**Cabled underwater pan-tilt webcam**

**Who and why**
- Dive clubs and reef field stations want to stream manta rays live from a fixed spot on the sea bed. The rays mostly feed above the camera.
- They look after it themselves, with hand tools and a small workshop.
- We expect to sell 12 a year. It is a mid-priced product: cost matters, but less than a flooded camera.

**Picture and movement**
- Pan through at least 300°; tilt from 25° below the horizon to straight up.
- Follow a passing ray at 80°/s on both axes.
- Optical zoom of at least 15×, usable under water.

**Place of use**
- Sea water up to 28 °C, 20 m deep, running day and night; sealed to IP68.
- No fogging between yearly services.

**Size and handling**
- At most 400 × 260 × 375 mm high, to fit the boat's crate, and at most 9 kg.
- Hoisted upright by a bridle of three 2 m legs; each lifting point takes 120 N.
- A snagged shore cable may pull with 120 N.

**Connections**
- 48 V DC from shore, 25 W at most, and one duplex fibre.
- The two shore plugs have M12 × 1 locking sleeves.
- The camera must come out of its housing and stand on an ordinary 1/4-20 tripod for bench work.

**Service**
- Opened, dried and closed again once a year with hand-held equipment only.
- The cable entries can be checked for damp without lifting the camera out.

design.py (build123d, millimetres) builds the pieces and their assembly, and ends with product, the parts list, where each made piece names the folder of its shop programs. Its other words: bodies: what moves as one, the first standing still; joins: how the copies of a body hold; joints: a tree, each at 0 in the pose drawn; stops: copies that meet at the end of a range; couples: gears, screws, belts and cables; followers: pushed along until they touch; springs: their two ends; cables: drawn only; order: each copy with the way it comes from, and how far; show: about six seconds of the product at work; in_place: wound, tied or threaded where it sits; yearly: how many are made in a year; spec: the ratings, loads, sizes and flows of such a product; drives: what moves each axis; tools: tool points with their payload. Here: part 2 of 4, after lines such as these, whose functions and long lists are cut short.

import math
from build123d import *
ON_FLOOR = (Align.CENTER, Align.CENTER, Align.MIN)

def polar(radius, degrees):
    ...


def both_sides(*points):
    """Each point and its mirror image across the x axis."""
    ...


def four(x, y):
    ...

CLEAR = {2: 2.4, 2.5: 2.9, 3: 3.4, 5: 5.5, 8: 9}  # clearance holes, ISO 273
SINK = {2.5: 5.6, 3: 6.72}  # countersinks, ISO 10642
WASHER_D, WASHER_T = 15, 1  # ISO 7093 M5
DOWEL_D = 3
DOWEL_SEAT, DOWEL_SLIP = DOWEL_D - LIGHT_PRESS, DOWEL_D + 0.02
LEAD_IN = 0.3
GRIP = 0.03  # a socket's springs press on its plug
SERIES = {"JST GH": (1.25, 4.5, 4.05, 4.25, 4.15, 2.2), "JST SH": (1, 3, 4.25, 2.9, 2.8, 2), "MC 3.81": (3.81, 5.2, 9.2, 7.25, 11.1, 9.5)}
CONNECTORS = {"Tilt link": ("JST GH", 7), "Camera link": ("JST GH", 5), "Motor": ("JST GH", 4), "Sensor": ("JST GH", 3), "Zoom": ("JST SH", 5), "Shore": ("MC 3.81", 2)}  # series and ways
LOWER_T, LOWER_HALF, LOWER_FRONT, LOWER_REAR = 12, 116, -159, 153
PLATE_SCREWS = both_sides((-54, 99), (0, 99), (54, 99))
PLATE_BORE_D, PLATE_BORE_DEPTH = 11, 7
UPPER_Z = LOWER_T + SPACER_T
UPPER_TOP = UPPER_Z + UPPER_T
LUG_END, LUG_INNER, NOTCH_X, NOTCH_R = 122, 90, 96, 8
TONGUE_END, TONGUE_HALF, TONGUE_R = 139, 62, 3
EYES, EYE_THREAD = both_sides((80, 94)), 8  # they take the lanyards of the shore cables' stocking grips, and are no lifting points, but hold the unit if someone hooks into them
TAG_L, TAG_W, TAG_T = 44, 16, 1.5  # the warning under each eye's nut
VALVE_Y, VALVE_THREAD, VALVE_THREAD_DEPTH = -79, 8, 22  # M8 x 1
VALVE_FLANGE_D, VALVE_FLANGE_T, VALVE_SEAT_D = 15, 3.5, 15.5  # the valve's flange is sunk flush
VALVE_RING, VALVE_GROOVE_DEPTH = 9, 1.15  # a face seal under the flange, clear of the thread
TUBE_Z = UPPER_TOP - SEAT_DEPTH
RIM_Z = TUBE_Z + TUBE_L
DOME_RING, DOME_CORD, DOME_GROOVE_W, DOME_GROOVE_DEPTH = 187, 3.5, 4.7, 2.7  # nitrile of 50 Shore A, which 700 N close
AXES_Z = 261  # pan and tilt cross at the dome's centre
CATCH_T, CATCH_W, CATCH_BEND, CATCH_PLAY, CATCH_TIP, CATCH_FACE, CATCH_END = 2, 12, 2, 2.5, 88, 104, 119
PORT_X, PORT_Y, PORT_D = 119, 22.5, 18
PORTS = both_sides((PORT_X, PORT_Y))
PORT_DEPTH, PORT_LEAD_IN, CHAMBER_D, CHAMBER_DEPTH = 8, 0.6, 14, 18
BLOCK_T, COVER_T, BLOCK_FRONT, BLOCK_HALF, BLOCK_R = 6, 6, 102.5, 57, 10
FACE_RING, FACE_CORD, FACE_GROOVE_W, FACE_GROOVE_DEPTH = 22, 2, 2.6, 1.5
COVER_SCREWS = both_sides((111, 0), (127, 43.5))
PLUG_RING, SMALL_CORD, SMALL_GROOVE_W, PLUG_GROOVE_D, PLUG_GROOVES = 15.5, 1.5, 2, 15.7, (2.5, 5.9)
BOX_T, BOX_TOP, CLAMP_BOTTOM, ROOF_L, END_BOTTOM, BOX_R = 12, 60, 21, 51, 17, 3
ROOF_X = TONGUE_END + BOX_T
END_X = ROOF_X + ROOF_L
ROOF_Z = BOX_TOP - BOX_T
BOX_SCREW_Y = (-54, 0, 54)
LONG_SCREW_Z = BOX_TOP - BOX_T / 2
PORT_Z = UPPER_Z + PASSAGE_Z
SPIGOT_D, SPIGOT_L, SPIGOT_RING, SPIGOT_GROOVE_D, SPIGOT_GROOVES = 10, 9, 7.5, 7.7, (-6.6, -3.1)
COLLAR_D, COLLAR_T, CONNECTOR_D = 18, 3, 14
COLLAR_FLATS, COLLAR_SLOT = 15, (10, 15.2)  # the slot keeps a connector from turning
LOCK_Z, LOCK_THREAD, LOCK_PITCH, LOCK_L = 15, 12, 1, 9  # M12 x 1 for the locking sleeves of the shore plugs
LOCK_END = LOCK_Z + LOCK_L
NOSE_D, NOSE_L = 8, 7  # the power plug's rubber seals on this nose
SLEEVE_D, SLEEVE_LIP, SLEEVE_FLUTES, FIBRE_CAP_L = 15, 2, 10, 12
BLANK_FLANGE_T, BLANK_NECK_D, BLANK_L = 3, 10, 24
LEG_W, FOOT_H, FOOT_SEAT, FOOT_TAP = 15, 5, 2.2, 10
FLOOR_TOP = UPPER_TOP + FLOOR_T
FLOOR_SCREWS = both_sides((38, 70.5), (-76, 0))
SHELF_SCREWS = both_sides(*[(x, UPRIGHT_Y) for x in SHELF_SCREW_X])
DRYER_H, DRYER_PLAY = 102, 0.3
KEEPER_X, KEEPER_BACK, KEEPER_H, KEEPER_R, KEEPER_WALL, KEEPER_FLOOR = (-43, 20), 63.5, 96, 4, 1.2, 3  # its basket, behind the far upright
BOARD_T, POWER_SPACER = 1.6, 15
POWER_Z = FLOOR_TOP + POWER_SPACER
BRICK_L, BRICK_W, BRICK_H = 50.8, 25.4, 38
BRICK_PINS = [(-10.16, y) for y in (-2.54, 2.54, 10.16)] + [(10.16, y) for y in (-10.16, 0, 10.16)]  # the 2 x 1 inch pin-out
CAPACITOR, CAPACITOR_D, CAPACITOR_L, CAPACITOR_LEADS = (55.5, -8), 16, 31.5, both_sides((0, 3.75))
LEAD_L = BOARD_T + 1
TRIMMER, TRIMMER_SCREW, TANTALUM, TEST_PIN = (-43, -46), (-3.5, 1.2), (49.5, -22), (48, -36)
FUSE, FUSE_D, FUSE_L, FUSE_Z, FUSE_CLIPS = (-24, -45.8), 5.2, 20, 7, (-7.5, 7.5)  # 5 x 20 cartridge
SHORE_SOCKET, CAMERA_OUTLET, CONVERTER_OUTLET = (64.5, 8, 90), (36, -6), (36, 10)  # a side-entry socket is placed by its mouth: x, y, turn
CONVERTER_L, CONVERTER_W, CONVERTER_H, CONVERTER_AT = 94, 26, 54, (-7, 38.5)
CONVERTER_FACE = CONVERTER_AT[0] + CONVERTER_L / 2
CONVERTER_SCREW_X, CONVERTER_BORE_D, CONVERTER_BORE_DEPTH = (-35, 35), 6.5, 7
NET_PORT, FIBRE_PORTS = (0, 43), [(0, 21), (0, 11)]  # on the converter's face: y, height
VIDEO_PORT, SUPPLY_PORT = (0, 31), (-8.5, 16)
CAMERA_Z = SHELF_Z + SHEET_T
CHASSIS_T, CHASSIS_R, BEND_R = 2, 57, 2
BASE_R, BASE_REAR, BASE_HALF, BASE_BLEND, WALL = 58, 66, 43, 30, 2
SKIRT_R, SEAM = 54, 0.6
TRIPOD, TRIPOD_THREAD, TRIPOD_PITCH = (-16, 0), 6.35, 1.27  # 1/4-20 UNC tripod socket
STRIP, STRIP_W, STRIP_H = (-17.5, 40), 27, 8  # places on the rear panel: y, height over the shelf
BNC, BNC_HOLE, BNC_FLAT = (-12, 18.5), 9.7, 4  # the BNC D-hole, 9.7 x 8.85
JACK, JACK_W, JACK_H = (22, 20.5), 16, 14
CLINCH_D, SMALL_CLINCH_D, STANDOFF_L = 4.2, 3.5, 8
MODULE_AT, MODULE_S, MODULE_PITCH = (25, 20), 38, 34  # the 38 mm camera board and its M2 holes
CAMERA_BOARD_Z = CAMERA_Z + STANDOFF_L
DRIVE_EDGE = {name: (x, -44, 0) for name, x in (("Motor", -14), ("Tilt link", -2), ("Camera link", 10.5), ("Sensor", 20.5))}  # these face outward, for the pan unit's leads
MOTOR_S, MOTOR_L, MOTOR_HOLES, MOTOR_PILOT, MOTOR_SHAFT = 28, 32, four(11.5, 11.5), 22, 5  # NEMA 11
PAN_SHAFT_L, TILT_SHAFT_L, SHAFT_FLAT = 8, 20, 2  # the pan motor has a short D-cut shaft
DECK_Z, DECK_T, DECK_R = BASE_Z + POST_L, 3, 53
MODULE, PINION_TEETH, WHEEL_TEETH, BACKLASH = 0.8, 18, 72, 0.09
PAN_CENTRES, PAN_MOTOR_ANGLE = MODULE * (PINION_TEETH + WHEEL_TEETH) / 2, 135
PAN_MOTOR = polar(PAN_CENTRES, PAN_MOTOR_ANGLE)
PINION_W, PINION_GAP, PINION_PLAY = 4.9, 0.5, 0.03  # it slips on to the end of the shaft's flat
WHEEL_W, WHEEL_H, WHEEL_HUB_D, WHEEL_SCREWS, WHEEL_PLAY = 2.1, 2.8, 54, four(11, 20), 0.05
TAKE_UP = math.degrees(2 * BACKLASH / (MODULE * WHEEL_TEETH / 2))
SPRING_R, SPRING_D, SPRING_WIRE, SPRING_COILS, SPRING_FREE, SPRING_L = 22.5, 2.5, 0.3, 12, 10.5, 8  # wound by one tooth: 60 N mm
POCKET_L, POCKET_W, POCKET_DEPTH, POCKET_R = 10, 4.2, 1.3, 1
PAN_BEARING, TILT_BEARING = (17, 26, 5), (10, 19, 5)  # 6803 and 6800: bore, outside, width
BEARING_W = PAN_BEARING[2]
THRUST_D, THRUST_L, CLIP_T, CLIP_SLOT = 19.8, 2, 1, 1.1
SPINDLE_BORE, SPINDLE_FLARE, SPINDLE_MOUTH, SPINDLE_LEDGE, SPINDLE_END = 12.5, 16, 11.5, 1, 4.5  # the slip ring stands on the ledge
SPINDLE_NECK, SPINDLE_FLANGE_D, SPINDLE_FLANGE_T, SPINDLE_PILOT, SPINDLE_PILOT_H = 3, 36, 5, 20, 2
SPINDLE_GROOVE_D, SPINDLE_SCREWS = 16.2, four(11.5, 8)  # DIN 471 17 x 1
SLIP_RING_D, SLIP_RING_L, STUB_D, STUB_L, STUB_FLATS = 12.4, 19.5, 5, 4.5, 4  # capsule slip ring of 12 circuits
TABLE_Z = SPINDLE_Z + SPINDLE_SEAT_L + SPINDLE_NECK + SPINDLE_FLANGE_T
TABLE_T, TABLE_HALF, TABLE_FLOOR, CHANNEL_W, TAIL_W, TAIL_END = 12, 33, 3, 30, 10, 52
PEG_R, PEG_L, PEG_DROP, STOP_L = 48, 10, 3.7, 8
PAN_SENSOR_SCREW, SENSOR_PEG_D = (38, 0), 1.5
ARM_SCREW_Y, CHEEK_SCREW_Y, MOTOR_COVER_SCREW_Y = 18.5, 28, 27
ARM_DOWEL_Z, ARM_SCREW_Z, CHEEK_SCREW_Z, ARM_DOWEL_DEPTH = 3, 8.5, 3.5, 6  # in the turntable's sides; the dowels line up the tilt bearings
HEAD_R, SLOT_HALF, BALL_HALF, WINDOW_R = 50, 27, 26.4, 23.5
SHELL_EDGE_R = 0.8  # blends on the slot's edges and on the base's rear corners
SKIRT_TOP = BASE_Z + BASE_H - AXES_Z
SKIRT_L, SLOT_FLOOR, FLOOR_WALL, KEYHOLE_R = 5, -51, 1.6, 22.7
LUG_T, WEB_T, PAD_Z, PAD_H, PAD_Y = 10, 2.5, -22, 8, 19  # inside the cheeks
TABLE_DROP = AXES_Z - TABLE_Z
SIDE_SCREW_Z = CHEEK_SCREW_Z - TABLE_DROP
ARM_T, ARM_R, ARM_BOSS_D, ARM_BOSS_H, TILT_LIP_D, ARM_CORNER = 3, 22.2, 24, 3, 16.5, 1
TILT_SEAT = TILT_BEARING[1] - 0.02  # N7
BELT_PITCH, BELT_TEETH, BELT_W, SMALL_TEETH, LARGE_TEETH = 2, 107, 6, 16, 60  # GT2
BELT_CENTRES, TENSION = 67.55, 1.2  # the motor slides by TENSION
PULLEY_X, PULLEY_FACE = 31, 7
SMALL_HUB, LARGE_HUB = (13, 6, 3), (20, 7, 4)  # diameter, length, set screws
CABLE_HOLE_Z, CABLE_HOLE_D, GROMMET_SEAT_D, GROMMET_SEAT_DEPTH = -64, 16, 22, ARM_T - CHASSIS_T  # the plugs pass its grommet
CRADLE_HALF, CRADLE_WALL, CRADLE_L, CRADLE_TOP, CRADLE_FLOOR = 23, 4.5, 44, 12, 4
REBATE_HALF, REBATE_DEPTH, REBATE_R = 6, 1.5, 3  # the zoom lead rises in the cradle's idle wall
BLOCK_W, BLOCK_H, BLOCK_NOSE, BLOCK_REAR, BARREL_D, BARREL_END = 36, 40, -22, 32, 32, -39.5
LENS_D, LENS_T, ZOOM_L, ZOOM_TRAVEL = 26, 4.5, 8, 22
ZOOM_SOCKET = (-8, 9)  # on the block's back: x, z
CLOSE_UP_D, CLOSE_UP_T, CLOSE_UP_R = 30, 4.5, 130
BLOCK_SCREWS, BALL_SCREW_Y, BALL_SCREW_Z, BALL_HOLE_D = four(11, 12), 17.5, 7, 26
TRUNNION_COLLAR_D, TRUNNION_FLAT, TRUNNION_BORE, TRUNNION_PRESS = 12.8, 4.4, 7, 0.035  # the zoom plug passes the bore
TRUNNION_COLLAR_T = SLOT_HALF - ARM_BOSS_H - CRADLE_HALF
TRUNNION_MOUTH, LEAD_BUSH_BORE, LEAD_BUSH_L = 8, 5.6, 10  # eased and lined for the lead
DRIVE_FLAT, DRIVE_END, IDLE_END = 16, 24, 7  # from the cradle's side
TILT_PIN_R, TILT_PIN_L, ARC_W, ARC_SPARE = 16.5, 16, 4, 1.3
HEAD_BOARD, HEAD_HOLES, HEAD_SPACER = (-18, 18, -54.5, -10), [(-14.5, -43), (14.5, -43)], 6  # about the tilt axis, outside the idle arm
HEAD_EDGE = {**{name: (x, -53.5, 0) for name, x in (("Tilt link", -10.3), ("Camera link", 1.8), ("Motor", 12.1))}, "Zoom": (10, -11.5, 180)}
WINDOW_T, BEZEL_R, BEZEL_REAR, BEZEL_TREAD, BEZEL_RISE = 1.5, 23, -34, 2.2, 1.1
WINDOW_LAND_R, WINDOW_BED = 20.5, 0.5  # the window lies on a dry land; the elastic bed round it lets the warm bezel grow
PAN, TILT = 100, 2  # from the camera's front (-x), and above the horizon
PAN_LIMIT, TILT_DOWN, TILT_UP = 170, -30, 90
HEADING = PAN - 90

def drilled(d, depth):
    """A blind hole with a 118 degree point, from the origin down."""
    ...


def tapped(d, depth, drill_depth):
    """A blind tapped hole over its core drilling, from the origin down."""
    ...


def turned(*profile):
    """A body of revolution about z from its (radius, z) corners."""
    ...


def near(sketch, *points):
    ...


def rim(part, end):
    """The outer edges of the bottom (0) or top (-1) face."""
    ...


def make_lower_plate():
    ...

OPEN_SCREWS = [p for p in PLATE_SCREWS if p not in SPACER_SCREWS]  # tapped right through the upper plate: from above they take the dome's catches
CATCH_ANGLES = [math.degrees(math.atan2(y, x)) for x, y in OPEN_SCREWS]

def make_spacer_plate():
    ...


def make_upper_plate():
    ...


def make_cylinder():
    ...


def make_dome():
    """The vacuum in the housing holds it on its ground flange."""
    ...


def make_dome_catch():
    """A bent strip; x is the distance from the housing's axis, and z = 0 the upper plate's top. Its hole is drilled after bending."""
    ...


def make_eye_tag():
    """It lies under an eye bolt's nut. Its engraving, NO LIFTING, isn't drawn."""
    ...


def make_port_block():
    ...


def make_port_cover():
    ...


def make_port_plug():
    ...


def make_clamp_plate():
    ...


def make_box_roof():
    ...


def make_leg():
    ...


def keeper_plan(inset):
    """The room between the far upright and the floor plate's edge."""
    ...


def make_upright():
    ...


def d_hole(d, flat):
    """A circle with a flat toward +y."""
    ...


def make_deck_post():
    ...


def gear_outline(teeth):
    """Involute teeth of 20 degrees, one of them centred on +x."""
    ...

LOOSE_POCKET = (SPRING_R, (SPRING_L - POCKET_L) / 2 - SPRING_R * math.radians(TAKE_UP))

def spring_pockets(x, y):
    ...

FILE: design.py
def make_sprung_wheel():
    with BuildPart() as wheel:
        extrude(gear_outline(WHEEL_TEETH), WHEEL_W, dir=(0, 0, 1))
        Hole(SPINDLE_FLANGE_D / 2)
        with BuildSketch(Plane.XY.offset(WHEEL_W)):
            add(spring_pockets(*LOOSE_POCKET))
        extrude(amount=-POCKET_DEPTH, mode=Mode.SUBTRACT)
    return wheel.part


def make_wheel_spring():
    with BuildPart() as spring:
        Cylinder(SPRING_D / 2, SPRING_L, align=ON_FLOOR)
        Hole(SPRING_D / 2 - SPRING_WIRE)
    return spring.part


def pinion_bore():
    return d_hole(MOTOR_SHAFT + 2 * PINION_PLAY, SHAFT_FLAT + PINION_PLAY)


def make_pan_pinion():
    with BuildPart() as pinion:
        extrude(gear_outline(PINION_TEETH), PINION_W, dir=(0, 0, 1))
        extrude(pinion_bore(), PINION_W, dir=(0, 0, 1), mode=Mode.SUBTRACT)
        with Locations(Rot(180, 0, 0)):
            CounterSinkHole(SHAFT_FLAT, MOTOR_SHAFT / 2 + LEAD_IN, 1, 90)
    return pinion.part


def turntable_outline():
    with BuildSketch() as outline:
        RectangleRounded(2 * SLOT_HALF, 2 * TABLE_HALF, ARM_CORNER)
        SlotCenterPoint((0, TABLE_HALF), (0, TAIL_END - TAIL_W / 2), TAIL_W)  # carries the home peg
        fillet(near(outline, (-TAIL_W / 2, TABLE_HALF), (TAIL_W / 2, TABLE_HALF)), 5)
    return outline.sketch


TABLE_SIDE_SCREWS = [(side * y, z) for y, z in ((ARM_SCREW_Y, ARM_SCREW_Z), (CHEEK_SCREW_Y, CHEEK_SCREW_Z)) for side in (-1, 1)]  # in either side: y, z
TABLE_SIDE_DOWELS = [(side * ARM_SCREW_Y, ARM_DOWEL_Z) for side in (-1, 1)]
TABLE_SIDE_TAP = 7.5


def make_turntable():
    with BuildPart() as table:
        extrude(turntable_outline(), TABLE_T)
        with Locations((0, 0, TABLE_FLOOR)):  # the tilt motor lies in this channel
            Box(2 * SLOT_HALF, CHANNEL_W, TABLE_T, align=ON_FLOOR, mode=Mode.SUBTRACT)
        Hole(SPINDLE_PILOT / 2)
        with Locations(*[(x, y, TABLE_FLOOR) for x, y in SPINDLE_SCREWS]):
            CounterSinkHole(CLEAR[3] / 2, SINK[3] / 2, counter_sink_angle=90)
        with Locations(*WHEEL_SCREWS, *both_sides((0, MOTOR_COVER_SCREW_Y))):
            Hole(3 / 2)
        with Locations((0, PEG_R)):
            Hole(DOWEL_SEAT / 2)
        with Locations(*[Rot(0, 0, turn) * Location(Plane.YZ.offset(SLOT_HALF)) for turn in (0, 180)]):
            with Locations(*TABLE_SIDE_SCREWS):
                add(tapped(3, TABLE_SIDE_TAP, TABLE_SIDE_TAP + 1.5), mode=Mode.SUBTRACT)
            with Locations(*TABLE_SIDE_DOWELS):
                add(drilled(DOWEL_D - 0.2, ARM_DOWEL_DEPTH + 0.6), mode=Mode.SUBTRACT)
                Cylinder(DOWEL_SEAT / 2, ARM_DOWEL_DEPTH, align=(Align.CENTER, Align.CENTER, Align.MAX), mode=Mode.SUBTRACT)
    return table.part


# ================================================================ tilt drive
# The arms are drawn flat about the tilt axis, the outer face on z = 0 and the boss up.
ARM_SCREWS, ARM_DOWELS = [[(side * ARM_SCREW_Y, z - TABLE_DROP) for side in (-1, 1)] for z in (ARM_SCREW_Z, ARM_DOWEL_Z)]
ARC_START, ARC_SWEEP = -90 - TILT_UP - ARC_SPARE, TILT_UP - TILT_DOWN + 2 * ARC_SPARE


def arm_outline():
    with BuildSketch() as outline:
        Circle(ARM_R)
        Rectangle(2 * ARM_R, TABLE_DROP, align=(Align.CENTER, Align.MAX))
        fillet(outline.vertices().group_by(Axis.Y)[0], ARM_CORNER)
    return outline.sketch


def arm_blank():
    with BuildPart() as arm:
        extrude(arm_outline(), ARM_T)
        Cylinder(ARM_BOSS_D / 2, ARM_T + ARM_BOSS_H, align=ON_FLOOR)
        with Locations((0, 0, ARM_T + ARM_BOSS_H)):
            CounterBoreHole(TILT_LIP_D / 2, TILT_SEAT / 2, BEARING_W)
        chamfer(arm.faces().sort_by(Axis.Z)[-1].inner_wires()[0].edges(), LEAD_IN)
        for places, d in ((ARM_SCREWS, CLEAR[3]), (ARM_DOWELS, DOWEL_SLIP)):
            with Locations(*places):
                Hole(d / 2)
    return arm.part


def make_drive_arm():
    with BuildPart() as arm:
        add(arm_blank())
        with BuildSketch():  # slots that tension the belt
            with Locations((0, -BELT_CENTRES)):
                SlotCenterToCenter(TENSION, MOTOR_PILOT + 0.2, rotation=90)
                with Locations(*MOTOR_HOLES):
                    SlotCenterToCenter(TENSION, CLEAR[2.5], rotation=90)
        extrude(amount=ARM_T, mode=Mode.SUBTRACT)
    return arm.part


def make_idle_arm():
    with BuildPart() as arm:
        add(arm_blank())
        with Locations((0, CABLE_HOLE_Z, ARM_T)):
            CounterBoreHole(CABLE_HOLE_D / 2, GROMMET_SEAT_D / 2, GROMMET_SEAT_DEPTH)
        with BuildSketch():  # the tilt pin's arc
            with BuildLine(mode=Mode.PRIVATE):
                arc = CenterArc((0, 0), TILT_PIN_R, ARC_START, ARC_SWEEP)
            SlotArc(arc, ARC_W)
        extrude(amount=ARM_T, mode=Mode.SUBTRACT)
        with Locations(*HEAD_HOLES):
            Hole(3 / 2)
    return arm.part


IDLE_STUB = CRADLE_WALL - REBATE_DEPTH


def trunnion_blank(stub, end):
    """z = 0 is the cradle's side."""
    with BuildPart() as trunnion:
        with Locations((0, 0, -stub)):
            Cylinder((TILT_BEARING[0] + TRUNNION_PRESS) / 2, stub, align=ON_FLOOR)
        Cylinder(TRUNNION_COLLAR_D / 2, TRUNNION_COLLAR_T, align=ON_FLOOR)
        Cylinder(TILT_BEARING[0] / 2, end, align=ON_FLOOR)
        chamfer(rim(trunnion, 0) + rim(trunnion, -1), LEAD_IN)
    return trunnion.part


def make_drive_trunnion():
    with BuildPart() as trunnion:
        add(trunnion_blank(CRADLE_WALL, DRIVE_END))
        with Locations((0, TRUNNION_FLAT, DRIVE_FLAT)):
            Box(TILT_BEARING[0], TILT_BEARING[0], DRIVE_END, align=(Align.CENTER, Align.MIN, Align.MIN), mode=Mode.SUBTRACT)
    return trunnion.part


def make_idle_trunnion():
    with BuildPart() as trunnion:
        add(trunnion_blank(IDLE_STUB, IDLE_END))
        with Locations(Pos(0, 0, IDLE_END), Pos(0, 0, -IDLE_STUB) * Rot(180, 0, 0)):
            CounterSinkHole(TRUNNION_BORE / 2, TRUNNION_MOUTH / 2, counter_sink_angle=60)
    return trunnion.part


CRADLE_BOTTOM = -BLOCK_H / 2 - CRADLE_FLOOR


def make_cradle():
    with BuildPart() as cradle:
        with Locations((0, 0, CRADLE_BOTTOM)):
            Box(2 * CRADLE_HALF, CRADLE_L, CRADLE_TOP - CRADLE_BOTTOM, align=ON_FLOOR)
        Box(2 * (CRADLE_HALF - CRADLE_WALL), CRADLE_L, BLOCK_H, mode=Mode.SUBTRACT)
        with Locations(*[Pos(x, y, CRADLE_BOTTOM) * Rot(180, 0, 0) for x, y in BLOCK_SCREWS]):
            CounterSinkHole(CLEAR[3] / 2, SINK[3] / 2, counter_sink_angle=90)
        with BuildSketch(Plane.XY.offset(-REBATE_HALF)):
            with Locations((IDLE_STUB + REBATE_R - CRADLE_HALF, 0)):
                SlotCenterToCenter(2 * REBATE_HALF, 2 * REBATE_R, rotation=90)
        extrude(amount=CRADLE_TOP + REBATE_HALF, mode=Mode.SUBTRACT)
        with Locations(*[Pos(side * CRADLE_HALF, 0) * Rot(0, side * 90, 0) for side in (-1, 1)]):
            CounterSinkHole(TILT_BEARING[0] / 2, TILT_BEARING[0] / 2 + LEAD_IN, CRADLE_WALL, 90)
        with Locations(Plane.YZ), Locations(*four(BALL_SCREW_Y, BALL_SCREW_Z)):
            Hole(3 / 2)
        with Locations(Pos(-CRADLE_HALF, 0, -TILT_PIN_R) * Rot(0, -90, 0)):
            Hole(DOWEL_SEAT / 2, CRADLE_WALL)
    return cradle.part


# ================================================================ head shells
def head_body(inset):
    """A cone that runs smoothly into the ball's sphere, over a short skirt."""
    radius, skirt = HEAD_R - inset, SKIRT_R - inset
    lean = math.degrees(math.atan2(SKIRT_R - HEAD_R, -SKIRT_TOP))
    with BuildPart() as body:
        with BuildSketch(Plane.XZ):
            with BuildLine():
                Polyline((0, radius), (0, SKIRT_TOP - SKIRT_L), (skirt, SKIRT_TOP - SKIRT_L), (skirt, SKIRT_TOP), polar(radius, lean))
                CenterArc((0, 0), radius, lean, 90 - lean)
            make_face()
        revolve(axis=Axis.Z)
    return body.part.rotate(Axis.Z, 180)


def slot_edges(builder):
    """Where the slot's wall meets the head's skin."""
    return [edge for edge in builder.faces().filter_by(Plane.YZ)[0].edges() if edge.geom_type != GeomType.LINE]


def make_cheek():
    size = 4 * HEAD_R
    above, outward = (Align.MAX, Align.CENTER, Align.MIN), (Align.MIN, Align.CENTER, Align.CENTER)
    with BuildPart() as webs:  # they tie the lugs to the skin
        with Locations(*both_sides((SLOT_HALF, TABLE_HALF - WEB_T / 2))), Locations((0, 0, PAD_Z + PAD_H / 2)):
            Box(HEAD_R, WEB_T, TABLE_DROP, align=(Align.MIN, Align.CENTER, Align.MAX))
        add(head_body(WALL / 2), mode=Mode.INTERSECT)
    with BuildPart() as room:
        add(head_body(WALL))
        with Locations((SLOT_HALF + WALL, 0, SLOT_FLOOR - FLOOR_WALL)):
            Box(size, size, size, align=above, mode=Mode.SUBTRACT)
        fillet(slot_edges(room), SHELL_EDGE_R)
    with BuildPart() as cheek:
        add(head_body(0))
        with Locations((SLOT_HALF, 0, SLOT_FLOOR)):  # the ball's slot
            Box(size, size, size, align=above, mode=Mode.SUBTRACT)
        fillet(slot_edges(cheek), SHELL_EDGE_R)
        add(room.part, mode=Mode.SUBTRACT)
        split(bisect_by=Plane.YZ)
        add(webs.part)
        with Locations((SLOT_HALF, 0, -TABLE_DROP)):  # lugs down to the turntable
            Box(LUG_T, 2 * TABLE_HALF, TABLE_DROP + SLOT_FLOOR, align=(Align.MIN, Align.CENTER, Align.MIN))
        with Locations((SLOT_HALF + WALL, 0, PAD_Z)):
            Box(ARM_T + WALL, 2 * TABLE_HALF - WEB_T, PAD_H, align=outward)
        with BuildSketch(Plane.YZ):  # the arm stands in this keyhole
            Circle(KEYHOLE_R)
            Rectangle(2 * KEYHOLE_R, TABLE_DROP, align=(Align.CENTER, Align.MAX))
            with Locations((-CHEEK_SCREW_Y, SIDE_SCREW_Z), (CHEEK_SCREW_Y, SIDE_SCREW_Z)):
                Circle(CLEAR[3] / 2)
        extrude(amount=SLOT_HALF + LUG_T, mode=Mode.SUBTRACT)
        with Locations(*[(SLOT_HALF + ARM_T, side * (PAD_Y + KEYHOLE_R) / 2, PAD_Z) for side in (-1, 1)]):  # pads on the arm keep the cheek off the ball
            Box(2 * WALL, KEYHOLE_R - PAD_Y, PAD_H, align=outward)
        with BuildSketch(Plane.YZ):  # room for the pulley's hub
            Circle(LARGE_HUB[0] / 2 + 1)
        extrude(amount=PULLEY_X + PULLEY_FACE + 2 + LARGE_HUB[1] + SEAM, mode=Mode.SUBTRACT)
    return cheek.part


def make_ball_shell():
    size = 4 * HEAD_R
    with BuildPart() as room:
        Sphere(HEAD_R - WALL, rotation=(0, 90, 0))
        Box(2 * (BALL_HALF - WALL), size, size, mode=Mode.INTERSECT)
    with BuildPart() as shell:
        Sphere(HEAD_R, rotation=(0, 90, 0))
        Box(2 * BALL_HALF, size, size, align=ON_FLOOR, mode=Mode.INTERSECT)
        add(room.part, mode=Mode.SUBTRACT)
        sides = [Pos(side * BALL_HALF, y, BALL_SCREW_Z) * Rot(0, side * 90, 0) for side in (-1, 1) for y in (-BALL_SCREW_Y, BALL_SCREW_Y)]
        with Locations(*sides):  # pads that bear on the cradle
            Cylinder(4.5, BALL_HALF - CRADLE_HALF, align=(Align.CENTER, Align.CENTER, Align.MAX))
            CounterSinkHole(CLEAR[3] / 2, SINK[3] / 2, BALL_HALF - CRADLE_HALF, 90)
        with Locations(Plane.YZ):
            Hole(BALL_HOLE_D / 2)
        with BuildSketch(Plane.YZ):  # the tilt pin passes this notch in the lower half
            SlotCenterPoint((0, 0), (0, TILT_PIN_R), ARC_W)
        extrude(amount=BALL_HALF, mode=Mode.SUBTRACT)
        with BuildSketch(Plane.XZ):
            Circle(WINDOW_R)
        extrude(amount=HEAD_R, mode=Mode.SUBTRACT)
    return shell.part


def make_motor_cover():
    """Closes the slot's floor between the cheeks; z = 0 is the turntable's top."""
    height = TABLE_DROP - TABLE_T + SLOT_FLOOR
    with BuildPart() as cover:
        Box(16, 2 * ARM_R, height, align=ON_FLOOR)
        Box(12, 2 * (MOTOR_COVER_SCREW_Y + 4.5), WALL + 0.5, align=ON_FLOOR)
        with Locations((0, 0, height - FLOOR_WALL)):
            Box(2 * BALL_HALF, 2 * ARM_R, FLOOR_WALL, align=ON_FLOOR)
        Box(2 * BALL_HALF, 2 * (ARM_R - WALL), height - FLOOR_WALL, align=ON_FLOOR, mode=Mode.SUBTRACT)
        with Locations(*both_sides((0, MOTOR_COVER_SCREW_Y))):
            Hole(CLEAR[3] / 2)
    return cover.part


# The optics are drawn along +z from the ball's centre.
def make_lens_bezel():
    with BuildPart() as bezel:
        Sphere(HEAD_R - WINDOW_T)
        Cylinder(WINDOW_LAND_R, HEAD_R, align=ON_FLOOR, mode=Mode.INTERSECT)  # the window's land
        Sphere(HEAD_R - WINDOW_T - WINDOW_BED)  # the floor of its bed
        with Locations((0, 0, -BEZEL_REAR)):
            Cylinder(BEZEL_R, HEAD_R, align=ON_FLOOR, mode=Mode.INTERSECT)
        with Locations(Rot(180, 0, 0)):
            Hole(BARREL_D / 2 + 0.3, -BARREL_END)
        for step in range(4):  # stepped against stray light; the close-up lens lies on the first step
            with Locations((0, 0, step * BEZEL_RISE - BARREL_END)):
                Cylinder(LENS_D / 2 + step * BEZEL_TREAD, HEAD_R, align=ON_FLOOR, mode=Mode.SUBTRACT)
    return bezel.part


# ================================================================ bought parts
def make_window():
    with BuildPart() as window:
        Sphere(HEAD_R)
        Sphere(HEAD_R - WINDOW_T, mode=Mode.SUBTRACT)
        Cylinder(BEZEL_R, 2 * HEAD_R, align=ON_FLOOR, mode=Mode.INTERSECT)
    return window.part


def make_close_up_lens():
    with BuildPart() as lens:  # its two cemented glasses are drawn as one
        with Locations((0, 0, CLOSE_UP_T - CLOSE_UP_R)):
            Sphere(CLOSE_UP_R)
        Cylinder(CLOSE_UP_D / 2, 2 * CLOSE_UP_T, align=ON_FLOOR, mode=Mode.INTERSECT)
    return lens.part


# Board sockets and their plugs are drawn from the middle of the mouth's lower edge, and the plug comes from -y.
def socket_sizes(name):
    """Width, depth and height of the socket; height and outer length of the plug."""
    series, ways = CONNECTORS[name]
    pitch, beyond, *others = SERIES[series]
    return (ways - 1) * pitch + beyond, *others


def plug_nose(name, grow=0):
    """Two bevelled corners key it."""
    width, depth, height, _, _ = socket_sizes(name)
    with BuildPart() as nose:
        with BuildSketch(Plane.XZ) as section:
            with Locations((0, height / 2)):
                Rectangle(width - 2 + grow, height - 1.2 + grow)
            chamfer(section.vertices().group_by(Axis.Y)[0], height / 6)
        extrude(amount=1 - depth)
    return nose.part


def make_board_socket(name):
    width, depth, height, _, _ = socket_sizes(name)
    with BuildPart() as socket:
        Box(width, depth, height, align=(Align.CENTER, Align.MIN, Align.MIN))
        add(plug_nose(name, -GRIP), mode=Mode.SUBTRACT)
    return socket.part


def make_lead_plug(name):
    width, _, _, height, length = socket_sizes(name)
    with BuildPart() as plug:
        with Locations((0, 0, 0.2)):
            Box(width - 1.6, length, height - 0.2, align=(Align.CENTER, Align.MAX, Align.MIN))
        chamfer(plug.edges().filter_by(Axis.X).group_by(Axis.Y)[0], height / 8)
        add(plug_nose(name))
    return plug.part


BLOCK_SOCKET = Pos(ZOOM_SOCKET[0], BLOCK_REAR, ZOOM_SOCKET[1]) * Rot(0, 0, 180)


def make_zoom_block():
    with BuildPart() as block:
        with Locations((0, BLOCK_NOSE)):
            Box(BLOCK_W, BLOCK_REAR - BLOCK_NOSE, BLOCK_H, align=(Align.CENTER, Align.MIN, Align.CENTER))
        chamfer(block.edges().filter_by(Axis.Y), 1.5)
        with Locations(Plane.XZ):
            Cylinder(BARREL_D / 2, -BARREL_END, align=ON_FLOOR)
        with Locations(Plane.XZ.offset(-BARREL_END)):
            Hole(LENS_D / 2, LENS_T + ZOOM_L + ZOOM_TRAVEL)
        with Locations(*[Pos(x, y, -BLOCK_H / 2) * Rot(180, 0, 0) for x, y in BLOCK_SCREWS]):
            Hole(3 / 2, 5)
        with Locations(BLOCK_SOCKET):
            add(plug_nose("Zoom", -GRIP), mode=Mode.SUBTRACT)
    return block.part


def make_lens(d, length):
    with BuildPart() as lens:
        Cylinder(d / 2, length, align=ON_FLOOR)
    return lens.part


def make_sleeve(bore, outside, length):
    """Washers, spacers, standoffs and bearing rings."""
    with BuildPart() as sleeve:
        Cylinder(outside / 2, length, align=ON_FLOOR)
        Hole(bore / 2)
    return sleeve.part


def make_bearing(size):
    bore, outside, width = size
    return make_sleeve(bore, bore + 2.9, width), make_sleeve(bore + 3.2, outside, width)


def make_o_ring(bore, cord):
    with BuildPart() as ring:
        Torus((bore + cord) / 2, cord / 2)
    return ring.part


def make_dowel(length):
    with BuildPart() as pin:
        Cylinder(DOWEL_D / 2, length, align=ON_FLOOR)
        chamfer(pin.edges().filter_by(GeomType.CIRCLE), 0.3)
    return pin.part


def make_screw(d, length, head, height, key, crown):
    with BuildPart() as screw:
        Cylinder(head / 2, height, align=ON_FLOOR)
        fillet(rim(screw, -1), crown)
        Cylinder(d / 2, length, align=(Align.CENTER, Align.CENTER, Align.MAX))
        with BuildSketch(Plane.XY.offset(height)):
            RegularPolygon(key / 2, 6, major_radius=False)
        extrude(amount=-0.55 * height, mode=Mode.SUBTRACT)
    return screw.part

def make_cap_screw(d, length):
    head, key = {2.5: (4.5, 2), 3: (5.5, 2.5), 5: (8.5, 4), TRIPOD_THREAD: (9.5, 4.8)}[d]
    return make_screw(d, length, head, d, key, d / 10)


def make_pan_screw(d, length):
    head, height = {2: (4, 1.6), 2.9: (5.5, 2.4), 3: (5.6, 2.4)}[d]
    return make_screw(d, length, head, height, d / 2, height / 2)


def make_countersunk_screw(d, length):
    with BuildPart() as screw:
        add(turned((0, 0), (0, -length), (d / 2, -length), (d / 2, (d - SINK[d]) / 2), (SINK[d] / 2, 0)))
        with BuildSketch():
            RegularPolygon(d / 3, 6, major_radius=False)
        extrude(amount=-d / 2.5, mode=Mode.SUBTRACT)
    return screw.part


def make_nut(d, across_flats, height):
    with BuildPart() as nut:
        with BuildSketch():
            RegularPolygon(across_flats / 2, 6, major_radius=False)
            Circle(d / 2, mode=Mode.SUBTRACT)
        extrude(amount=height)
    return nut.part


def make_clinch_nut():
    return turned((1.5, -0.9), (CLINCH_D / 2, -0.9), (CLINCH_D / 2, 0), (3.15, 0), (3.15, 1.5), (1.5, 1.5))


def make_circlip(groove, gap):
    inner, band, lug = groove / 2, 2.3, 3.8
    across = gap / 2 + 1.7
    with BuildPart() as ring:
        with BuildSketch():
            with Locations((0, 0.2 * band)):
                Circle(inner + 0.8 * band)
            with Locations((-across, -0.6 * inner), (across, -0.6 * inner)):
                Rectangle(3.4, inner + lug, align=(Align.CENTER, Align.MAX))
            Circle(inner + lug, mode=Mode.INTERSECT)
            Circle(inner, mode=Mode.SUBTRACT)
            Rectangle(gap, inner + 2 * lug, align=(Align.CENTER, Align.MAX), mode=Mode.SUBTRACT)
            down = math.sqrt((inner + lug / 2) ** 2 - across**2)
            with Locations((-across, -down), (across, -down)):
                Circle(0.85, mode=Mode.SUBTRACT)
        extrude(amount=CLIP_T)
    return ring.part


EYE_SHANK, EYE_NECK, EYE_WIRE, EYE_R, EYE_Z, NUT_H = 30, 4, 7, 9.5, 14, 6.8


def make_eye_bolt():
    """z = 0 is the top of its thread."""
    with BuildPart() as bolt:
        with Locations((0, 0, -EYE_SHANK)):
            Cylinder(EYE_THREAD / 2, EYE_SHANK + EYE_NECK, align=ON_FLOOR)
        with Locations(Pos(0, 0, EYE_Z) * Rot(90, 0, 0)):
            Torus(EYE_R, EYE_WIRE / 2)
    return bolt.part


# The valve is drawn along +z from the plate's edge; its cap thread is the tyre valve's 7.7 mm.
VALVE_FOOT, VALVE_CAP_Z, VALVE_TIP = 20, 30, 39
CAP_SEAL_D, CAP_SEAL_T = 9.6, 1.5
CAP_SEAL_Z = VALVE_CAP_Z - CAP_SEAL_T


def make_valve_body():
    r, seat, groove = VALVE_THREAD / 2, -VALVE_FLANGE_T, VALVE_RING / 2
    flange = [(r, seat), (groove, seat), (groove, seat + VALVE_GROOVE_DEPTH), (groove + SMALL_GROOVE_W, seat + VALVE_GROOVE_DEPTH), (groove + SMALL_GROOVE_W, seat), (VALVE_FLANGE_D / 2, seat), (VALVE_FLANGE_D / 2, 0), (r, 0)]
    return turned((2, -VALVE_FOOT), (r, -VALVE_FOOT), *flange, (r, 23), (6, 23), (6, 25), (CAP_SEAL_D / 2, 25), (CAP_SEAL_D / 2, CAP_SEAL_Z), (3.85, CAP_SEAL_Z), (3.85, VALVE_TIP), (2.5, VALVE_TIP), (2.5, 22), (2, 22))


def make_valve_collar():
    with BuildPart() as collar:
        add(turned((VALVE_THREAD / 2, 8), (5, 8), (6.2, 10), (6.2, 16), (7.5, 16), (7.5, 23), (VALVE_THREAD / 2, 23)))
        fillet(collar.edges().filter_by(GeomType.CIRCLE).filter_by(lambda e: e.radius > 7), 1)
    return collar.part


def make_valve_core():
    return turned((0, 22), (2.5, 22), (2.5, 34), (0.8, 34), (0.8, VALVE_TIP - 0.5), (0, VALVE_TIP - 0.5))


def make_valve_cap():
    with BuildPart() as cap:
        with BuildSketch():
            RegularPolygon(6.5, 6, major_radius=False)
        extrude(amount=14)
        add(turned((0, 0), (6, 0), (7.2, 1.2), (7.2, 12.8), (6, 14), (0, 14)), mode=Mode.INTERSECT)
        Cylinder(3.85, VALVE_TIP - VALVE_CAP_Z + 1, align=ON_FLOOR, mode=Mode.SUBTRACT)
    return cap.part


def make_connector(nose=0):
    """A bulkhead connector along +z from its collar's seat, with the thread for its mate's locking sleeve."""
    with BuildPart() as connector:
        r = SPIGOT_D / 2 - 0.05
        add(turned((0, -SPIGOT_L), (r - 0.5, -SPIGOT_L), (r, 0.5 - SPIGOT_L), (r, 0), (COLLAR_D / 2, 0), (COLLAR_D / 2, COLLAR_T), (CONNECTOR_D / 2, COLLAR_T), (CONNECTOR_D / 2, LOCK_Z), (0, LOCK_Z)))
        Cylinder(LOCK_THREAD / 2, LOCK_END, align=ON_FLOOR)
        chamfer(rim(connector, -1), LOCK_PITCH / 2)
        if nose:
            Cylinder(NOSE_D / 2, LOCK_END + nose, align=ON_FLOOR)
            chamfer(rim(connector, -1), LEAD_IN)
        Box(2 * COLLAR_D, COLLAR_FLATS, 3 * LOCK_END, mode=Mode.INTERSECT)
        with BuildSketch(*[Plane.XY.offset(z) for z in SPIGOT_GROOVES]):
            Circle(SPIGOT_D / 2)
            Circle(SPIGOT_GROOVE_D / 2, mode=Mode.SUBTRACT)
        extrude(amount=SMALL_GROOVE_W / 2, both=True, mode=Mode.SUBTRACT)
    return connector.part


def make_fibre_cap():
    """It screws down on the connector's end face, which is z = 0."""
    with BuildPart() as cap:
        with Locations((0, 0, LOCK_PITCH - LOCK_L)):
            Cylinder(SLEEVE_D / 2, FIBRE_CAP_L, align=ON_FLOOR)
        fillet(rim(cap, -1), 4)
        Cylinder(LOCK_THREAD / 2, LOCK_L, align=(Align.CENTER, Align.CENTER, Align.MAX), mode=Mode.SUBTRACT)
    return cap.part


def make_locking_sleeve():
    """Its lip draws the plug's flange against the connector's end face, which is z = 0."""
    start = LOCK_PITCH - LOCK_L
    with BuildPart() as sleeve:
        with BuildSketch(Plane.XY.offset(start)):
            Circle(SLEEVE_D / 2)
            with PolarLocations(SLEEVE_D / 2 + 1.1, SLEEVE_FLUTES):
                Circle(1.5, mode=Mode.SUBTRACT)
        extrude(amount=BLANK_FLANGE_T + SLEEVE_LIP - start)
        with Locations(Pos(0, 0, start) * Rot(180, 0, 0)):
            CounterBoreHole(BLANK_NECK_D / 2 + 0.1, LOCK_THREAD / 2, BLANK_FLANGE_T - start)
    return sleeve.part


def make_blanking_plug():
    with BuildPart() as plug:
        Cylinder(LOCK_THREAD / 2 - 0.1, BLANK_FLANGE_T, align=ON_FLOOR)
        Cylinder(BLANK_NECK_D / 2, BLANK_L, align=ON_FLOOR)
        with Locations((0, 0, NOSE_L + 1)):
            Cylinder(CONNECTOR_D / 2, BLANK_L - NOSE_L - 1, align=ON_FLOOR)
        fillet(rim(plug, -1), 1.5)
        Cylinder(NOSE_D / 2 - GRIP, NOSE_L + 0.5, align=ON_FLOOR, mode=Mode.SUBTRACT)
    return plug.part


def make_foot():
    with BuildPart() as foot:
        Cone(14 / 2, 15 / 2, FOOT_H, align=ON_FLOOR)
        fillet(rim(foot, 0), 1.1)
        with Locations(Rot(180, 0, 0)):
            CounterBoreHole(3.3 / 2, 6.8 / 2, FOOT_H - FOOT_SEAT)
    return foot.part


def make_grommet(hole, flange):
    r, bore, lip = hole / 2, hole / 2 - 2, flange / 2
    return turned((bore, -2), (lip, -2), (lip, 0), (r, 0), (r, CHASSIS_T), (lip, CHASSIS_T), (lip, CHASSIS_T + 2), (bore, CHASSIS_T + 2))


def make_brick(screws=()):
    """An isolated DC/DC block, 2 x 1 inch, under its heat sink."""
    with BuildPart() as brick:
        Box(BRICK_L, BRICK_W, BRICK_H, align=ON_FLOOR)
        with Locations((0, 0, 13)):
            with GridLocations(0, 4.8, 1, 5):
                Box(BRICK_L, 3.2, BRICK_H, align=ON_FLOOR, mode=Mode.SUBTRACT)
        with BuildSketch(), Locations(*BRICK_PINS):
            Circle(1 / 2)
        extrude(amount=-LEAD_L)
        for x, z in screws:
            with Locations(Pos(x, -BRICK_W / 2, z) * Rot(90, 0, 0)):
                Hole(3 / 2, 8)
    return brick.part


def make_trimmer():
    with BuildPart() as trimmer:
        Box(9.5, 4.8, 10, align=ON_FLOOR)
        with Locations(TRIMMER_SCREW):
            Cylinder(1.1, 11.5, align=ON_FLOOR)
            with Locations((0, 0, 11.5)):
                Box(3, 0.5, 1.5, mode=Mode.SUBTRACT)
    return trimmer.part


def make_tantalum():
    with BuildPart() as bead:
        Cone(1.6, 2, 4.5, align=ON_FLOOR)
        with Locations((0, 0, 4.5)):
            Sphere(2, arc_size1=0, align=ON_FLOOR)
    return bead.part


def make_test_pin():
    return turned((0, 0), (0.9, 0), (0.9, 1), (0.5, 1), (0.5, 10.5), (0, 11))


def make_fuse():
    with BuildPart() as fuse:
        Cylinder(FUSE_D / 2 - 0.2, FUSE_L, rotation=(0, 90, 0))
        with Locations(*[(x, 0) for x in FUSE_CLIPS]):
            Cylinder(FUSE_D / 2, 5, rotation=(0, 90, 0))
    return fuse.part


def make_fuse_clip():
    mouth, strip = FUSE_D - 0.8, 0.4
    with BuildPart() as clip:
        with BuildSketch(Plane.YZ):
            Rectangle(mouth + 2 * strip, FUSE_Z + 4, align=(Align.CENTER, Align.MIN))
            with Locations((0, FUSE_Z)):
                Circle(FUSE_D / 2 + strip)
                Circle(FUSE_D / 2, mode=Mode.SUBTRACT)
            with Locations((0, strip)):
                Rectangle(mouth, FUSE_Z + 4, align=(Align.CENTER, Align.MIN), mode=Mode.SUBTRACT)
        extrude(amount=2, both=True)
    return clip.part


def make_can(d, length):
    with BuildPart() as can:
        Cylinder(d / 2, length, align=ON_FLOOR)
        fillet(can.edges().filter_by(GeomType.CIRCLE), 1)
        with Locations((0, 0, length)):
            Hole(d / 2 - 2, 0.3)
    return can.part


def make_desiccant():
    with BuildPart() as bag:  # the soft bag has the shape that its basket gives it
        extrude(keeper_plan(KEEPER_WALL + DRYER_PLAY), DRYER_H, dir=(0, 0, 1))
        fillet(rim(bag, 0) + rim(bag, -1), 2)
    return bag.part


def make_capacitor():
    with BuildPart() as capacitor:
        add(make_can(CAPACITOR_D, CAPACITOR_L))
        with BuildSketch(), Locations(*CAPACITOR_LEADS):
            Circle(0.8 / 2)
        extrude(amount=-LEAD_L)
    return capacitor.part


PLUG_W, PLUG_H, PLUG_IN, PLUG_OUT, FERRULE_D, FERRULE_L = 11.7, 8, 12, 10, 5.6, 3.5  # RJ45
FIBRE_W, FIBRE_H = 9, 7.4  # SC


def make_converter():
    with BuildPart() as case:
        Box(CONVERTER_L, CONVERTER_W, CONVERTER_H, align=ON_FLOOR)
        fillet(case.edges().filter_by(Axis.X), 1.5)
        with BuildSketch(Plane.YZ.offset(CONVERTER_L / 2)):
            with Locations(NET_PORT):
                Rectangle(PLUG_W - GRIP, PLUG_H - GRIP)
            with Locations(*FIBRE_PORTS):
                Rectangle(FIBRE_W - GRIP, FIBRE_H - GRIP)
            with Locations(VIDEO_PORT, SUPPLY_PORT):
                Circle(3)
        extrude(amount=-PLUG_IN, mode=Mode.SUBTRACT)
        with Locations(*[Pos(x, 0) * Rot(180, 0, 0) for x in CONVERTER_SCREW_X]):
            Hole(3 / 2, 5)
    return case.part


# Sockets and plugs are drawn along +z from the panel's outer face.
def make_network_plug():
    with BuildPart() as plug:
        with Locations((0, 0, -PLUG_IN)):
            Box(PLUG_W, PLUG_H, PLUG_IN + PLUG_OUT - FERRULE_L, align=ON_FLOOR)
        chamfer(rim(plug, -1), 1)
        Cylinder(FERRULE_D / 2, PLUG_OUT, align=ON_FLOOR)  # crimped on the lead's screen
    return plug.part


def make_fibre_plug():
    with BuildPart() as plug:
        with Locations((0, 0, -PLUG_IN)):
            Box(FIBRE_W, FIBRE_H, PLUG_IN + 16, align=ON_FLOOR)
        with Locations((0, 0, 16)):
            Cone(3.4, 2, 14, align=ON_FLOOR)
    return plug.part


def make_snap_in(width, height, depth, proud):
    """A socket body whose rim bears on the panel."""
    with BuildPart() as socket:
        Box(width - 0.3, height - 0.3, depth, align=(Align.CENTER, Align.CENTER, Align.MAX))
        Box(width + 1.5, height + 1.5, proud, align=ON_FLOOR)
        with Locations(*[(side * (width / 2 - 0.15), 0, -CHASSIS_T) for side in (-1, 1)]):  # barbs
            Cone(0.1, 0.7, 2.5, align=(Align.CENTER, Align.CENTER, Align.MAX))
    return socket.part


def make_network_jack():
    with BuildPart() as jack:
        add(make_snap_in(JACK_W, JACK_H, 18, 0.8))
        Box(PLUG_W - GRIP, PLUG_H - GRIP, 2 * PLUG_IN, mode=Mode.SUBTRACT)
    return jack.part


def make_terminal_strip():
    with BuildPart() as strip:
        add(make_snap_in(STRIP_W, STRIP_H, 8, 1.5))
        with Locations((0, 1.6, 1.5)):
            with GridLocations(2.54, 0, 10, 1):  # release levers, and the wire holes under them
                Box(1.9, 4, 1, align=ON_FLOOR)
                with Locations((0, -4)):
                    Hole(0.8, 5)
    return strip.part


def make_bnc_socket():
    with BuildPart() as socket:
        add(turned((0, -13), (1, -13), (1, -9), (4.75, -9), (4.75, 0), (6.4, 0), (6.4, 1.5), (4.8, 1.5), (4.8, 11), (4.1, 11), (4.1, 8), (0, 8)))
        with Locations((0, BNC_FLAT - 0.15)):
            Box(BNC_HOLE, BNC_HOLE, 9, align=(Align.CENTER, Align.MIN, Align.MAX), mode=Mode.SUBTRACT)
        with Locations(*[Pos(0, 0, 7.5) * Rot(side * 90, 0, 0) * Pos(0, 0, 4.4) for side in (-1, 1)]):  # bayonet pins
            Cylinder(1, 1.4, align=ON_FLOOR)
    return socket.part


def make_network_module():
    with BuildPart() as module:
        Box(MODULE_S, MODULE_S, BOARD_T, align=ON_FLOOR)
        Box(20, 20, 7, align=ON_FLOOR)  # the encoder chip under its heat sink
        with PolarLocations(15.5, 4):
            Box(4, 14, 5, align=ON_FLOOR)
        with GridLocations(MODULE_PITCH, MODULE_PITCH, 2, 2):
            Hole(2.2 / 2)
    return module.part


def make_motor():
    with BuildPart() as motor:
        with BuildSketch() as frame:
            Rectangle(MOTOR_S, MOTOR_S)
            chamfer(frame.vertices(), 1.5)
        extrude(amount=-MOTOR_L)
        with BuildSketch(Plane.XY.offset(-6)):  # the stator between the end caps
            Rectangle(MOTOR_S, MOTOR_S)
            Rectangle(MOTOR_S + 4, MOTOR_S + 4, rotation=45, mode=Mode.SUBTRACT)
        extrude(amount=14 - MOTOR_L, mode=Mode.SUBTRACT)
        Cylinder(MOTOR_PILOT / 2, 2, align=ON_FLOOR)
        with Locations((0, 0, 2)):
            Hole(MOTOR_SHAFT / 2 + 0.05, 7)
        with Locations(*MOTOR_HOLES):
            Hole(2.5 / 2, 2.5)
    return motor.part


def make_motor_shaft(length, flat_from=None):
    with BuildPart() as shaft:
        with Locations((0, 0, -4.8)):
            Cylinder(MOTOR_SHAFT / 2, length + 4.8, align=ON_FLOOR)
        chamfer(rim(shaft, -1), LEAD_IN)
        if flat_from:
            with Locations((0, SHAFT_FLAT, flat_from)):
                Box(MOTOR_SHAFT, MOTOR_SHAFT, length, align=(Align.CENTER, Align.MIN, Align.MIN), mode=Mode.SUBTRACT)
    return shaft.part


def make_slip_ring():
    """The capsule turns with the spindle; its stub points down."""
    with BuildPart() as capsule:
        Cylinder(SLIP_RING_D / 2, SLIP_RING_L, align=ON_FLOOR)
        chamfer(rim(capsule, -1), LEAD_IN)
        Cylinder(STUB_D / 2 + 0.05, SLIP_RING_L - 3, align=ON_FLOOR, mode=Mode.SUBTRACT)
    return capsule.part


def make_slip_ring_stub():
    with BuildPart() as stub:
        with Locations((0, 0, -STUB_L)):
            Cylinder(STUB_D / 2, STUB_L + SLIP_RING_L - 3.1, align=ON_FLOOR)
            with Locations(*both_sides((0, (STUB_FLATS + STUB_D) / 2))):
                Box(STUB_D, STUB_D, STUB_L - SPINDLE_LEDGE, align=ON_FLOOR, mode=Mode.SUBTRACT)
    return stub.part


def pitch_radius(teeth):
    return teeth * BELT_PITCH / (2 * math.pi)


BELT_LAND, BELT_BACK = 0.254, 0.376


def set_screw_places(hub, *radii):
    """Two set screws at right angles, toward +y and +x, each at its radius."""
    return [Rot(0, 0, turn) * Pos(0, radius, PULLEY_FACE + 2 + hub[1] / 2) * Rot(-90, 0, 0) for turn, radius in zip((0, -90), radii)]


def make_pulley(teeth, bore, flange_d, hub):
    """The inner flange on z = 0, the hub up."""
    hub_d, hub_l, screw = hub
    tip = pitch_radius(teeth) - BELT_LAND
    with BuildPart() as pulley:
        with BuildSketch():
            Circle(tip)
            with PolarLocations(tip - 0.15, teeth):
                Circle(0.6, mode=Mode.SUBTRACT)
        extrude(amount=PULLEY_FACE + 2)
        with Locations((0, 0, 0), (0, 0, PULLEY_FACE + 1)):
            Cylinder(flange_d / 2, 1, align=ON_FLOOR)
        with Locations((0, 0, PULLEY_FACE + 2)):
            Cylinder(hub_d / 2, hub_l, align=ON_FLOOR)
        Hole(bore / 2)
        with Locations(*set_screw_places(hub, hub_d / 2, hub_d / 2)):
            Hole(screw / 2, hub_d / 2)
    return pulley.part


def make_set_screw(d, length):
    with BuildPart() as screw:
        Cylinder(d / 2, length, align=(Align.CENTER, Align.CENTER, Align.MAX))
        with BuildSketch():
            RegularPolygon(d / 4, 6, major_radius=False)
        extrude(amount=-length / 2, mode=Mode.SUBTRACT)
    return screw.part


def belt_loop(out):
    """The belt's outline, so far outside its pitch line: the large pulley at the origin, the small one below."""
    large, small = pitch_radius(LARGE_TEETH) + out, pitch_radius(SMALL_TEETH) + out
    slant = -math.degrees(math.asin((large - small) / BELT_CENTRES))
    (x1, y1), (x2, y2) = polar(large, slant), polar(small, slant)
    y2 -= BELT_CENTRES
    with BuildSketch() as loop:
        with BuildLine():
            ThreePointArc((x1, y1), (0, large), (-x1, y1))
            Line((-x1, y1), (-x2, y2))
            ThreePointArc((-x2, y2), (0, -BELT_CENTRES - small), (x2, y2))
            Line((x2, y2), (x1, y1))
        make_face()
    return loop.sketch


def make_belt():
    with BuildPart() as belt:  # drawn without its teeth
        extrude(belt_loop(BELT_BACK), BELT_W)
        extrude(belt_loop(-BELT_LAND), BELT_W, mode=Mode.SUBTRACT)
    return belt.part


EAR_T = 1


def make_pan_sensor():
    """An upright light gate; the peg passes through it along y."""
    with BuildPart() as sensor:
        Box(9, 4, 5, align=ON_FLOOR)
        with Locations((0, 0, 1.5)):
            Box(4.4, 4, 5, align=ON_FLOOR, mode=Mode.SUBTRACT)
        Cylinder(SENSOR_PEG_D / 2, 2, align=(Align.CENTER, Align.CENTER, Align.MAX))
        ear = PAN_SENSOR_SCREW[0] - PEG_R
        with BuildSketch():
            with Locations((0.7 * ear, 0)):
                RectangleRounded(-1.2 * ear, 5, 1)
            with Locations((ear, 0)):
                Circle(2.2 / 2, mode=Mode.SUBTRACT)
        extrude(amount=EAR_T)
    return sensor.part


def make_tilt_sensor():
    """A light gate for a board; the pin passes through it along x."""
    with BuildPart() as sensor:
        Box(4, 9.6, 5.4, align=ON_FLOOR)
        with Locations((0, 0, 1)):
            Box(4, 5, 5.4, align=ON_FLOOR, mode=Mode.SUBTRACT)
    return sensor.part


# ================================================================ places
DOWN, TO_REAR, TO_FRONT = Rot(180, 0, 0), Location(Plane.YZ), Rot(0, -90, 0)
TABLE = Pos(0, 0, TABLE_Z) * Rot(0, 0, HEADING)
HEAD = Pos(0, 0, AXES_Z) * Rot(0, 0, HEADING)
BALL = HEAD * Rot(-TILT, 0, 0)
OPTIC = BALL * Rot(90, 0, 0)
DRIVE_SIDE, IDLE_SIDE = Location(Plane.YZ), Rot(0, 0, 180) * Location(Plane.YZ)  # z outward along the tilt axis, y up
ARM_FACE = SLOT_HALF + ARM_T
DRIVE_ARM, IDLE_ARM = HEAD * DRIVE_SIDE * Pos(0, 0, ARM_FACE), HEAD * IDLE_SIDE * Pos(0, 0, ARM_FACE)
TILT_MOTOR = HEAD * DRIVE_SIDE * Pos(0, -BELT_CENTRES, SLOT_HALF)
SMALL_PULLEY = HEAD * DRIVE_SIDE * Pos(0, -BELT_CENTRES, PULLEY_X)
LARGE_PULLEY = BALL * DRIVE_SIDE * Pos(0, 0, PULLEY_X)
IDLE_TRUNNION = BALL * IDLE_SIDE * Pos(0, 0, CRADLE_HALF)
HEAD_BOARD_AT = IDLE_ARM * Pos(0, 0, HEAD_SPACER)
PAN_MOTOR_AT = Pos(*PAN_MOTOR, DECK_Z) * Rot(0, 0, PAN_MOTOR_ANGLE)
PAN_ROTOR = PAN_MOTOR_AT * Rot(0, 0, 180 / PINION_TEETH - TAKE_UP / 2 * WHEEL_TEETH / PINION_TEETH)
WHEEL_SPLIT = -WHEEL_H - WHEEL_PLAY / 2
SPRING_SEATS = [TABLE * Rot(0, 0, turn) * Pos(SPRING_R, -SPRING_L / 2, WHEEL_SPLIT) * Rot(-90, 0, 0) for turn in (0, 180)]
VALVE = Pos(NOTCH_X, VALVE_Y, PORT_Z) * TO_REAR
FIBRE_PORT, POWER_PORT = [Pos(TONGUE_END, y, PORT_Z) * TO_REAR for y in (-PORT_Y, PORT_Y)]
COVER_TOP = UPPER_TOP + BLOCK_T + COVER_T
PLUG_Z = UPPER_TOP - PORT_DEPTH


def on_panel(place):
    return Pos(BASE_REAR, place[0], CAMERA_Z + place[1]) * TO_REAR


def on_converter(place):
    return Pos(CONVERTER_FACE, CONVERTER_AT[1] + place[0], FLOOR_TOP + place[1]) * TO_REAR


def on_board(board, x, y, turn):
    return board * Pos(x, y, BOARD_T) * Rot(0, 0, turn)


ON_DRIVE_BOARD = {name: on_board(Pos(0, 0, CAMERA_BOARD_Z), *place) for name, place in DRIVE_EDGE.items()}
ON_HEAD_BOARD = {name: on_board(HEAD_BOARD_AT, *place) for name, place in HEAD_EDGE.items()}
ON_POWER_BOARD = on_board(Pos(0, 0, POWER_Z), *SHORE_SOCKET)


WASHER_SEATS = {
    "Cover": [Pos(x, y, COVER_TOP) for x, y in COVER_SCREWS],
    "Clamp": [Pos(ROOF_X, y, PORT_Z) * TO_REAR for y in BOX_SCREW_Y],
    "Box": [Pos(END_X + BOX_T, y, LONG_SCREW_Z) * TO_REAR for y in BOX_SCREW_Y],
    "Floor": [Pos(x, y, FLOOR_TOP) for x, y in FLOOR_SCREWS],
    "Shelf": [Pos(x, y, CAMERA_Z) for x, y in SHELF_SCREWS],
}
OVER_WASHER = Pos(0, 0, WASHER_T)

if __name__ == "__main__":
    washer, small_washer = make_sleeve(5.3, WASHER_D, WASHER_T), make_sleeve(5.3, 10, WASHER_T)
    m5 = {length: make_cap_screw(5, length) for length in (12, 25, 30, 75)}
    sunk = {length: make_countersunk_screw(3, length) for length in (8, 10)}
    pan_head = {length: make_pan_screw(3, length) for length in (6, 8, 10, 12, 16, 20, 25)}
    pan_inner, pan_outer = make_bearing(PAN_BEARING)
    tilt_inner, tilt_outer = make_bearing(TILT_BEARING)
    lead_bush = make_sleeve(LEAD_BUSH_BORE, TRUNNION_BORE + 0.2, LEAD_BUSH_L)
    motor, stop_pin, sensor_screw = make_motor(), make_dowel(STOP_L), make_pan_screw(2, 4)
    upright, leg, plug, post, cheek, ball_shell = make_upright(), make_leg(), make_port_plug(), make_deck_post(), make_cheek(), make_ball_shell()
    assembly = Compound(children=[
        Location() * make_lower_plate(),  # Lower plate-1
        Pos(0, 0, LOWER_T) * make_spacer_plate(),  # Spacer plate-1
        Pos(0, 0, UPPER_Z) * make_upper_plate(),  # Upper plate-1
        *[Pos(x, y, PLATE_BORE_DEPTH) * DOWN * small_washer for x, y in PLATE_SCREWS],  # Plate washer
        *[Pos(x, y, PLATE_BORE_DEPTH) * DOWN * OVER_WASHER * m5[30] for x, y in PLATE_SCREWS],  # Plate screw
        Pos(0, 0, TUBE_Z) * make_cylinder(),  # Cylinder-1
        Pos(0, 0, RIM_Z - DOME_GROOVE_DEPTH / 2) * make_o_ring(DOME_RING, DOME_CORD),  # Dome ring-1
        Pos(0, 0, RIM_Z) * make_dome(),  # Dome-1
        *[Pos(0, 0, UPPER_TOP) * Rot(0, 0, a) * make_dome_catch() for a in CATCH_ANGLES],  # Dome catch
        *[Pos(x, y, UPPER_TOP + CATCH_T) * m5[12] for x, y in OPEN_SCREWS],  # Catch screw
        *[Pos(x, y, UPPER_TOP) * make_eye_tag() for x, y in EYES],  # Eye tag
        *[Pos(x, y, UPPER_TOP + TAG_T) * make_nut(EYE_THREAD, 13, NUT_H) for x, y in EYES],  # Eye nut
        *[Pos(x, y, UPPER_TOP + TAG_T + NUT_H) * Rot(0, 0, turn) * make_eye_bolt() for (x, y), turn in zip(EYES, (90, 0))],  # Eye bolt
        VALVE * make_valve_body(),  # Air valve-1
        VALVE * make_valve_collar(),  # Valve collar-1
        VALVE * make_valve_core(),  # Valve core-1
        VALVE * Pos(0, 0, CAP_SEAL_Z) * make_sleeve(7.7, CAP_SEAL_D, CAP_SEAL_T),  # Valve cap seal-1
        VALVE * Pos(0, 0, VALVE_CAP_Z) * make_valve_cap(),  # Valve cap-1
        VALVE * Pos(0, 0, VALVE_GROOVE_DEPTH / 2 - VALVE_FLANGE_T) * make_o_ring(VALVE_RING, SMALL_CORD),  # Valve ring-1
        Pos(0, 0, UPPER_TOP) * make_port_block(),  # Port block-1
        *[Pos(x, y, PLUG_Z) * plug for x, y in PORTS],  # Port plug
        *[Pos(x, y, PLUG_Z + z) * make_o_ring(PLUG_RING, SMALL_CORD) for x, y in PORTS for z in PLUG_GROOVES],  # Plug ring
        *[Pos(x, y, UPPER_TOP + BLOCK_T - FACE_GROOVE_DEPTH / 2) * make_o_ring(FACE_RING, FACE_CORD) for x, y in PORTS],  # Port ring
        Pos(0, 0, UPPER_TOP + BLOCK_T) * make_port_cover(),  # Port cover-1
        *[seat * washer for seat in WASHER_SEATS["Cover"]],  # Cover washer
        *[seat * OVER_WASHER * m5[25] for seat in WASHER_SEATS["Cover"]],  # Cover screw
        FIBRE_PORT * make_connector(),  # Fibre connector-1
        FIBRE_PORT * Pos(0, 0, LOCK_END) * make_fibre_cap(),  # Fibre cap-1
        POWER_PORT * make_connector(NOSE_L),  # Power connector-1
        POWER_PORT * Pos(0, 0, LOCK_END) * make_blanking_plug(),  # Blanking plug-1
        POWER_PORT * Pos(0, 0, LOCK_END) * make_locking_sleeve(),  # Locking sleeve-1
        *[port * Pos(0, 0, z) * make_o_ring(SPIGOT_RING, SMALL_CORD) for port in (FIBRE_PORT, POWER_PORT) for z in SPIGOT_GROOVES],  # Connector ring
        Pos(TONGUE_END, 0, 0) * TO_REAR * make_clamp_plate(),  # Clamp plate-1
        *[seat * washer for seat in WASHER_SEATS["Clamp"]],  # Clamp washer
        *[seat * OVER_WASHER * m5[25] for seat in WASHER_SEATS["Clamp"]],  # Clamp screw
        Pos(ROOF_X + ROOF_L / 2, 0, ROOF_Z) * make_box_roof(),  # Box roof-1
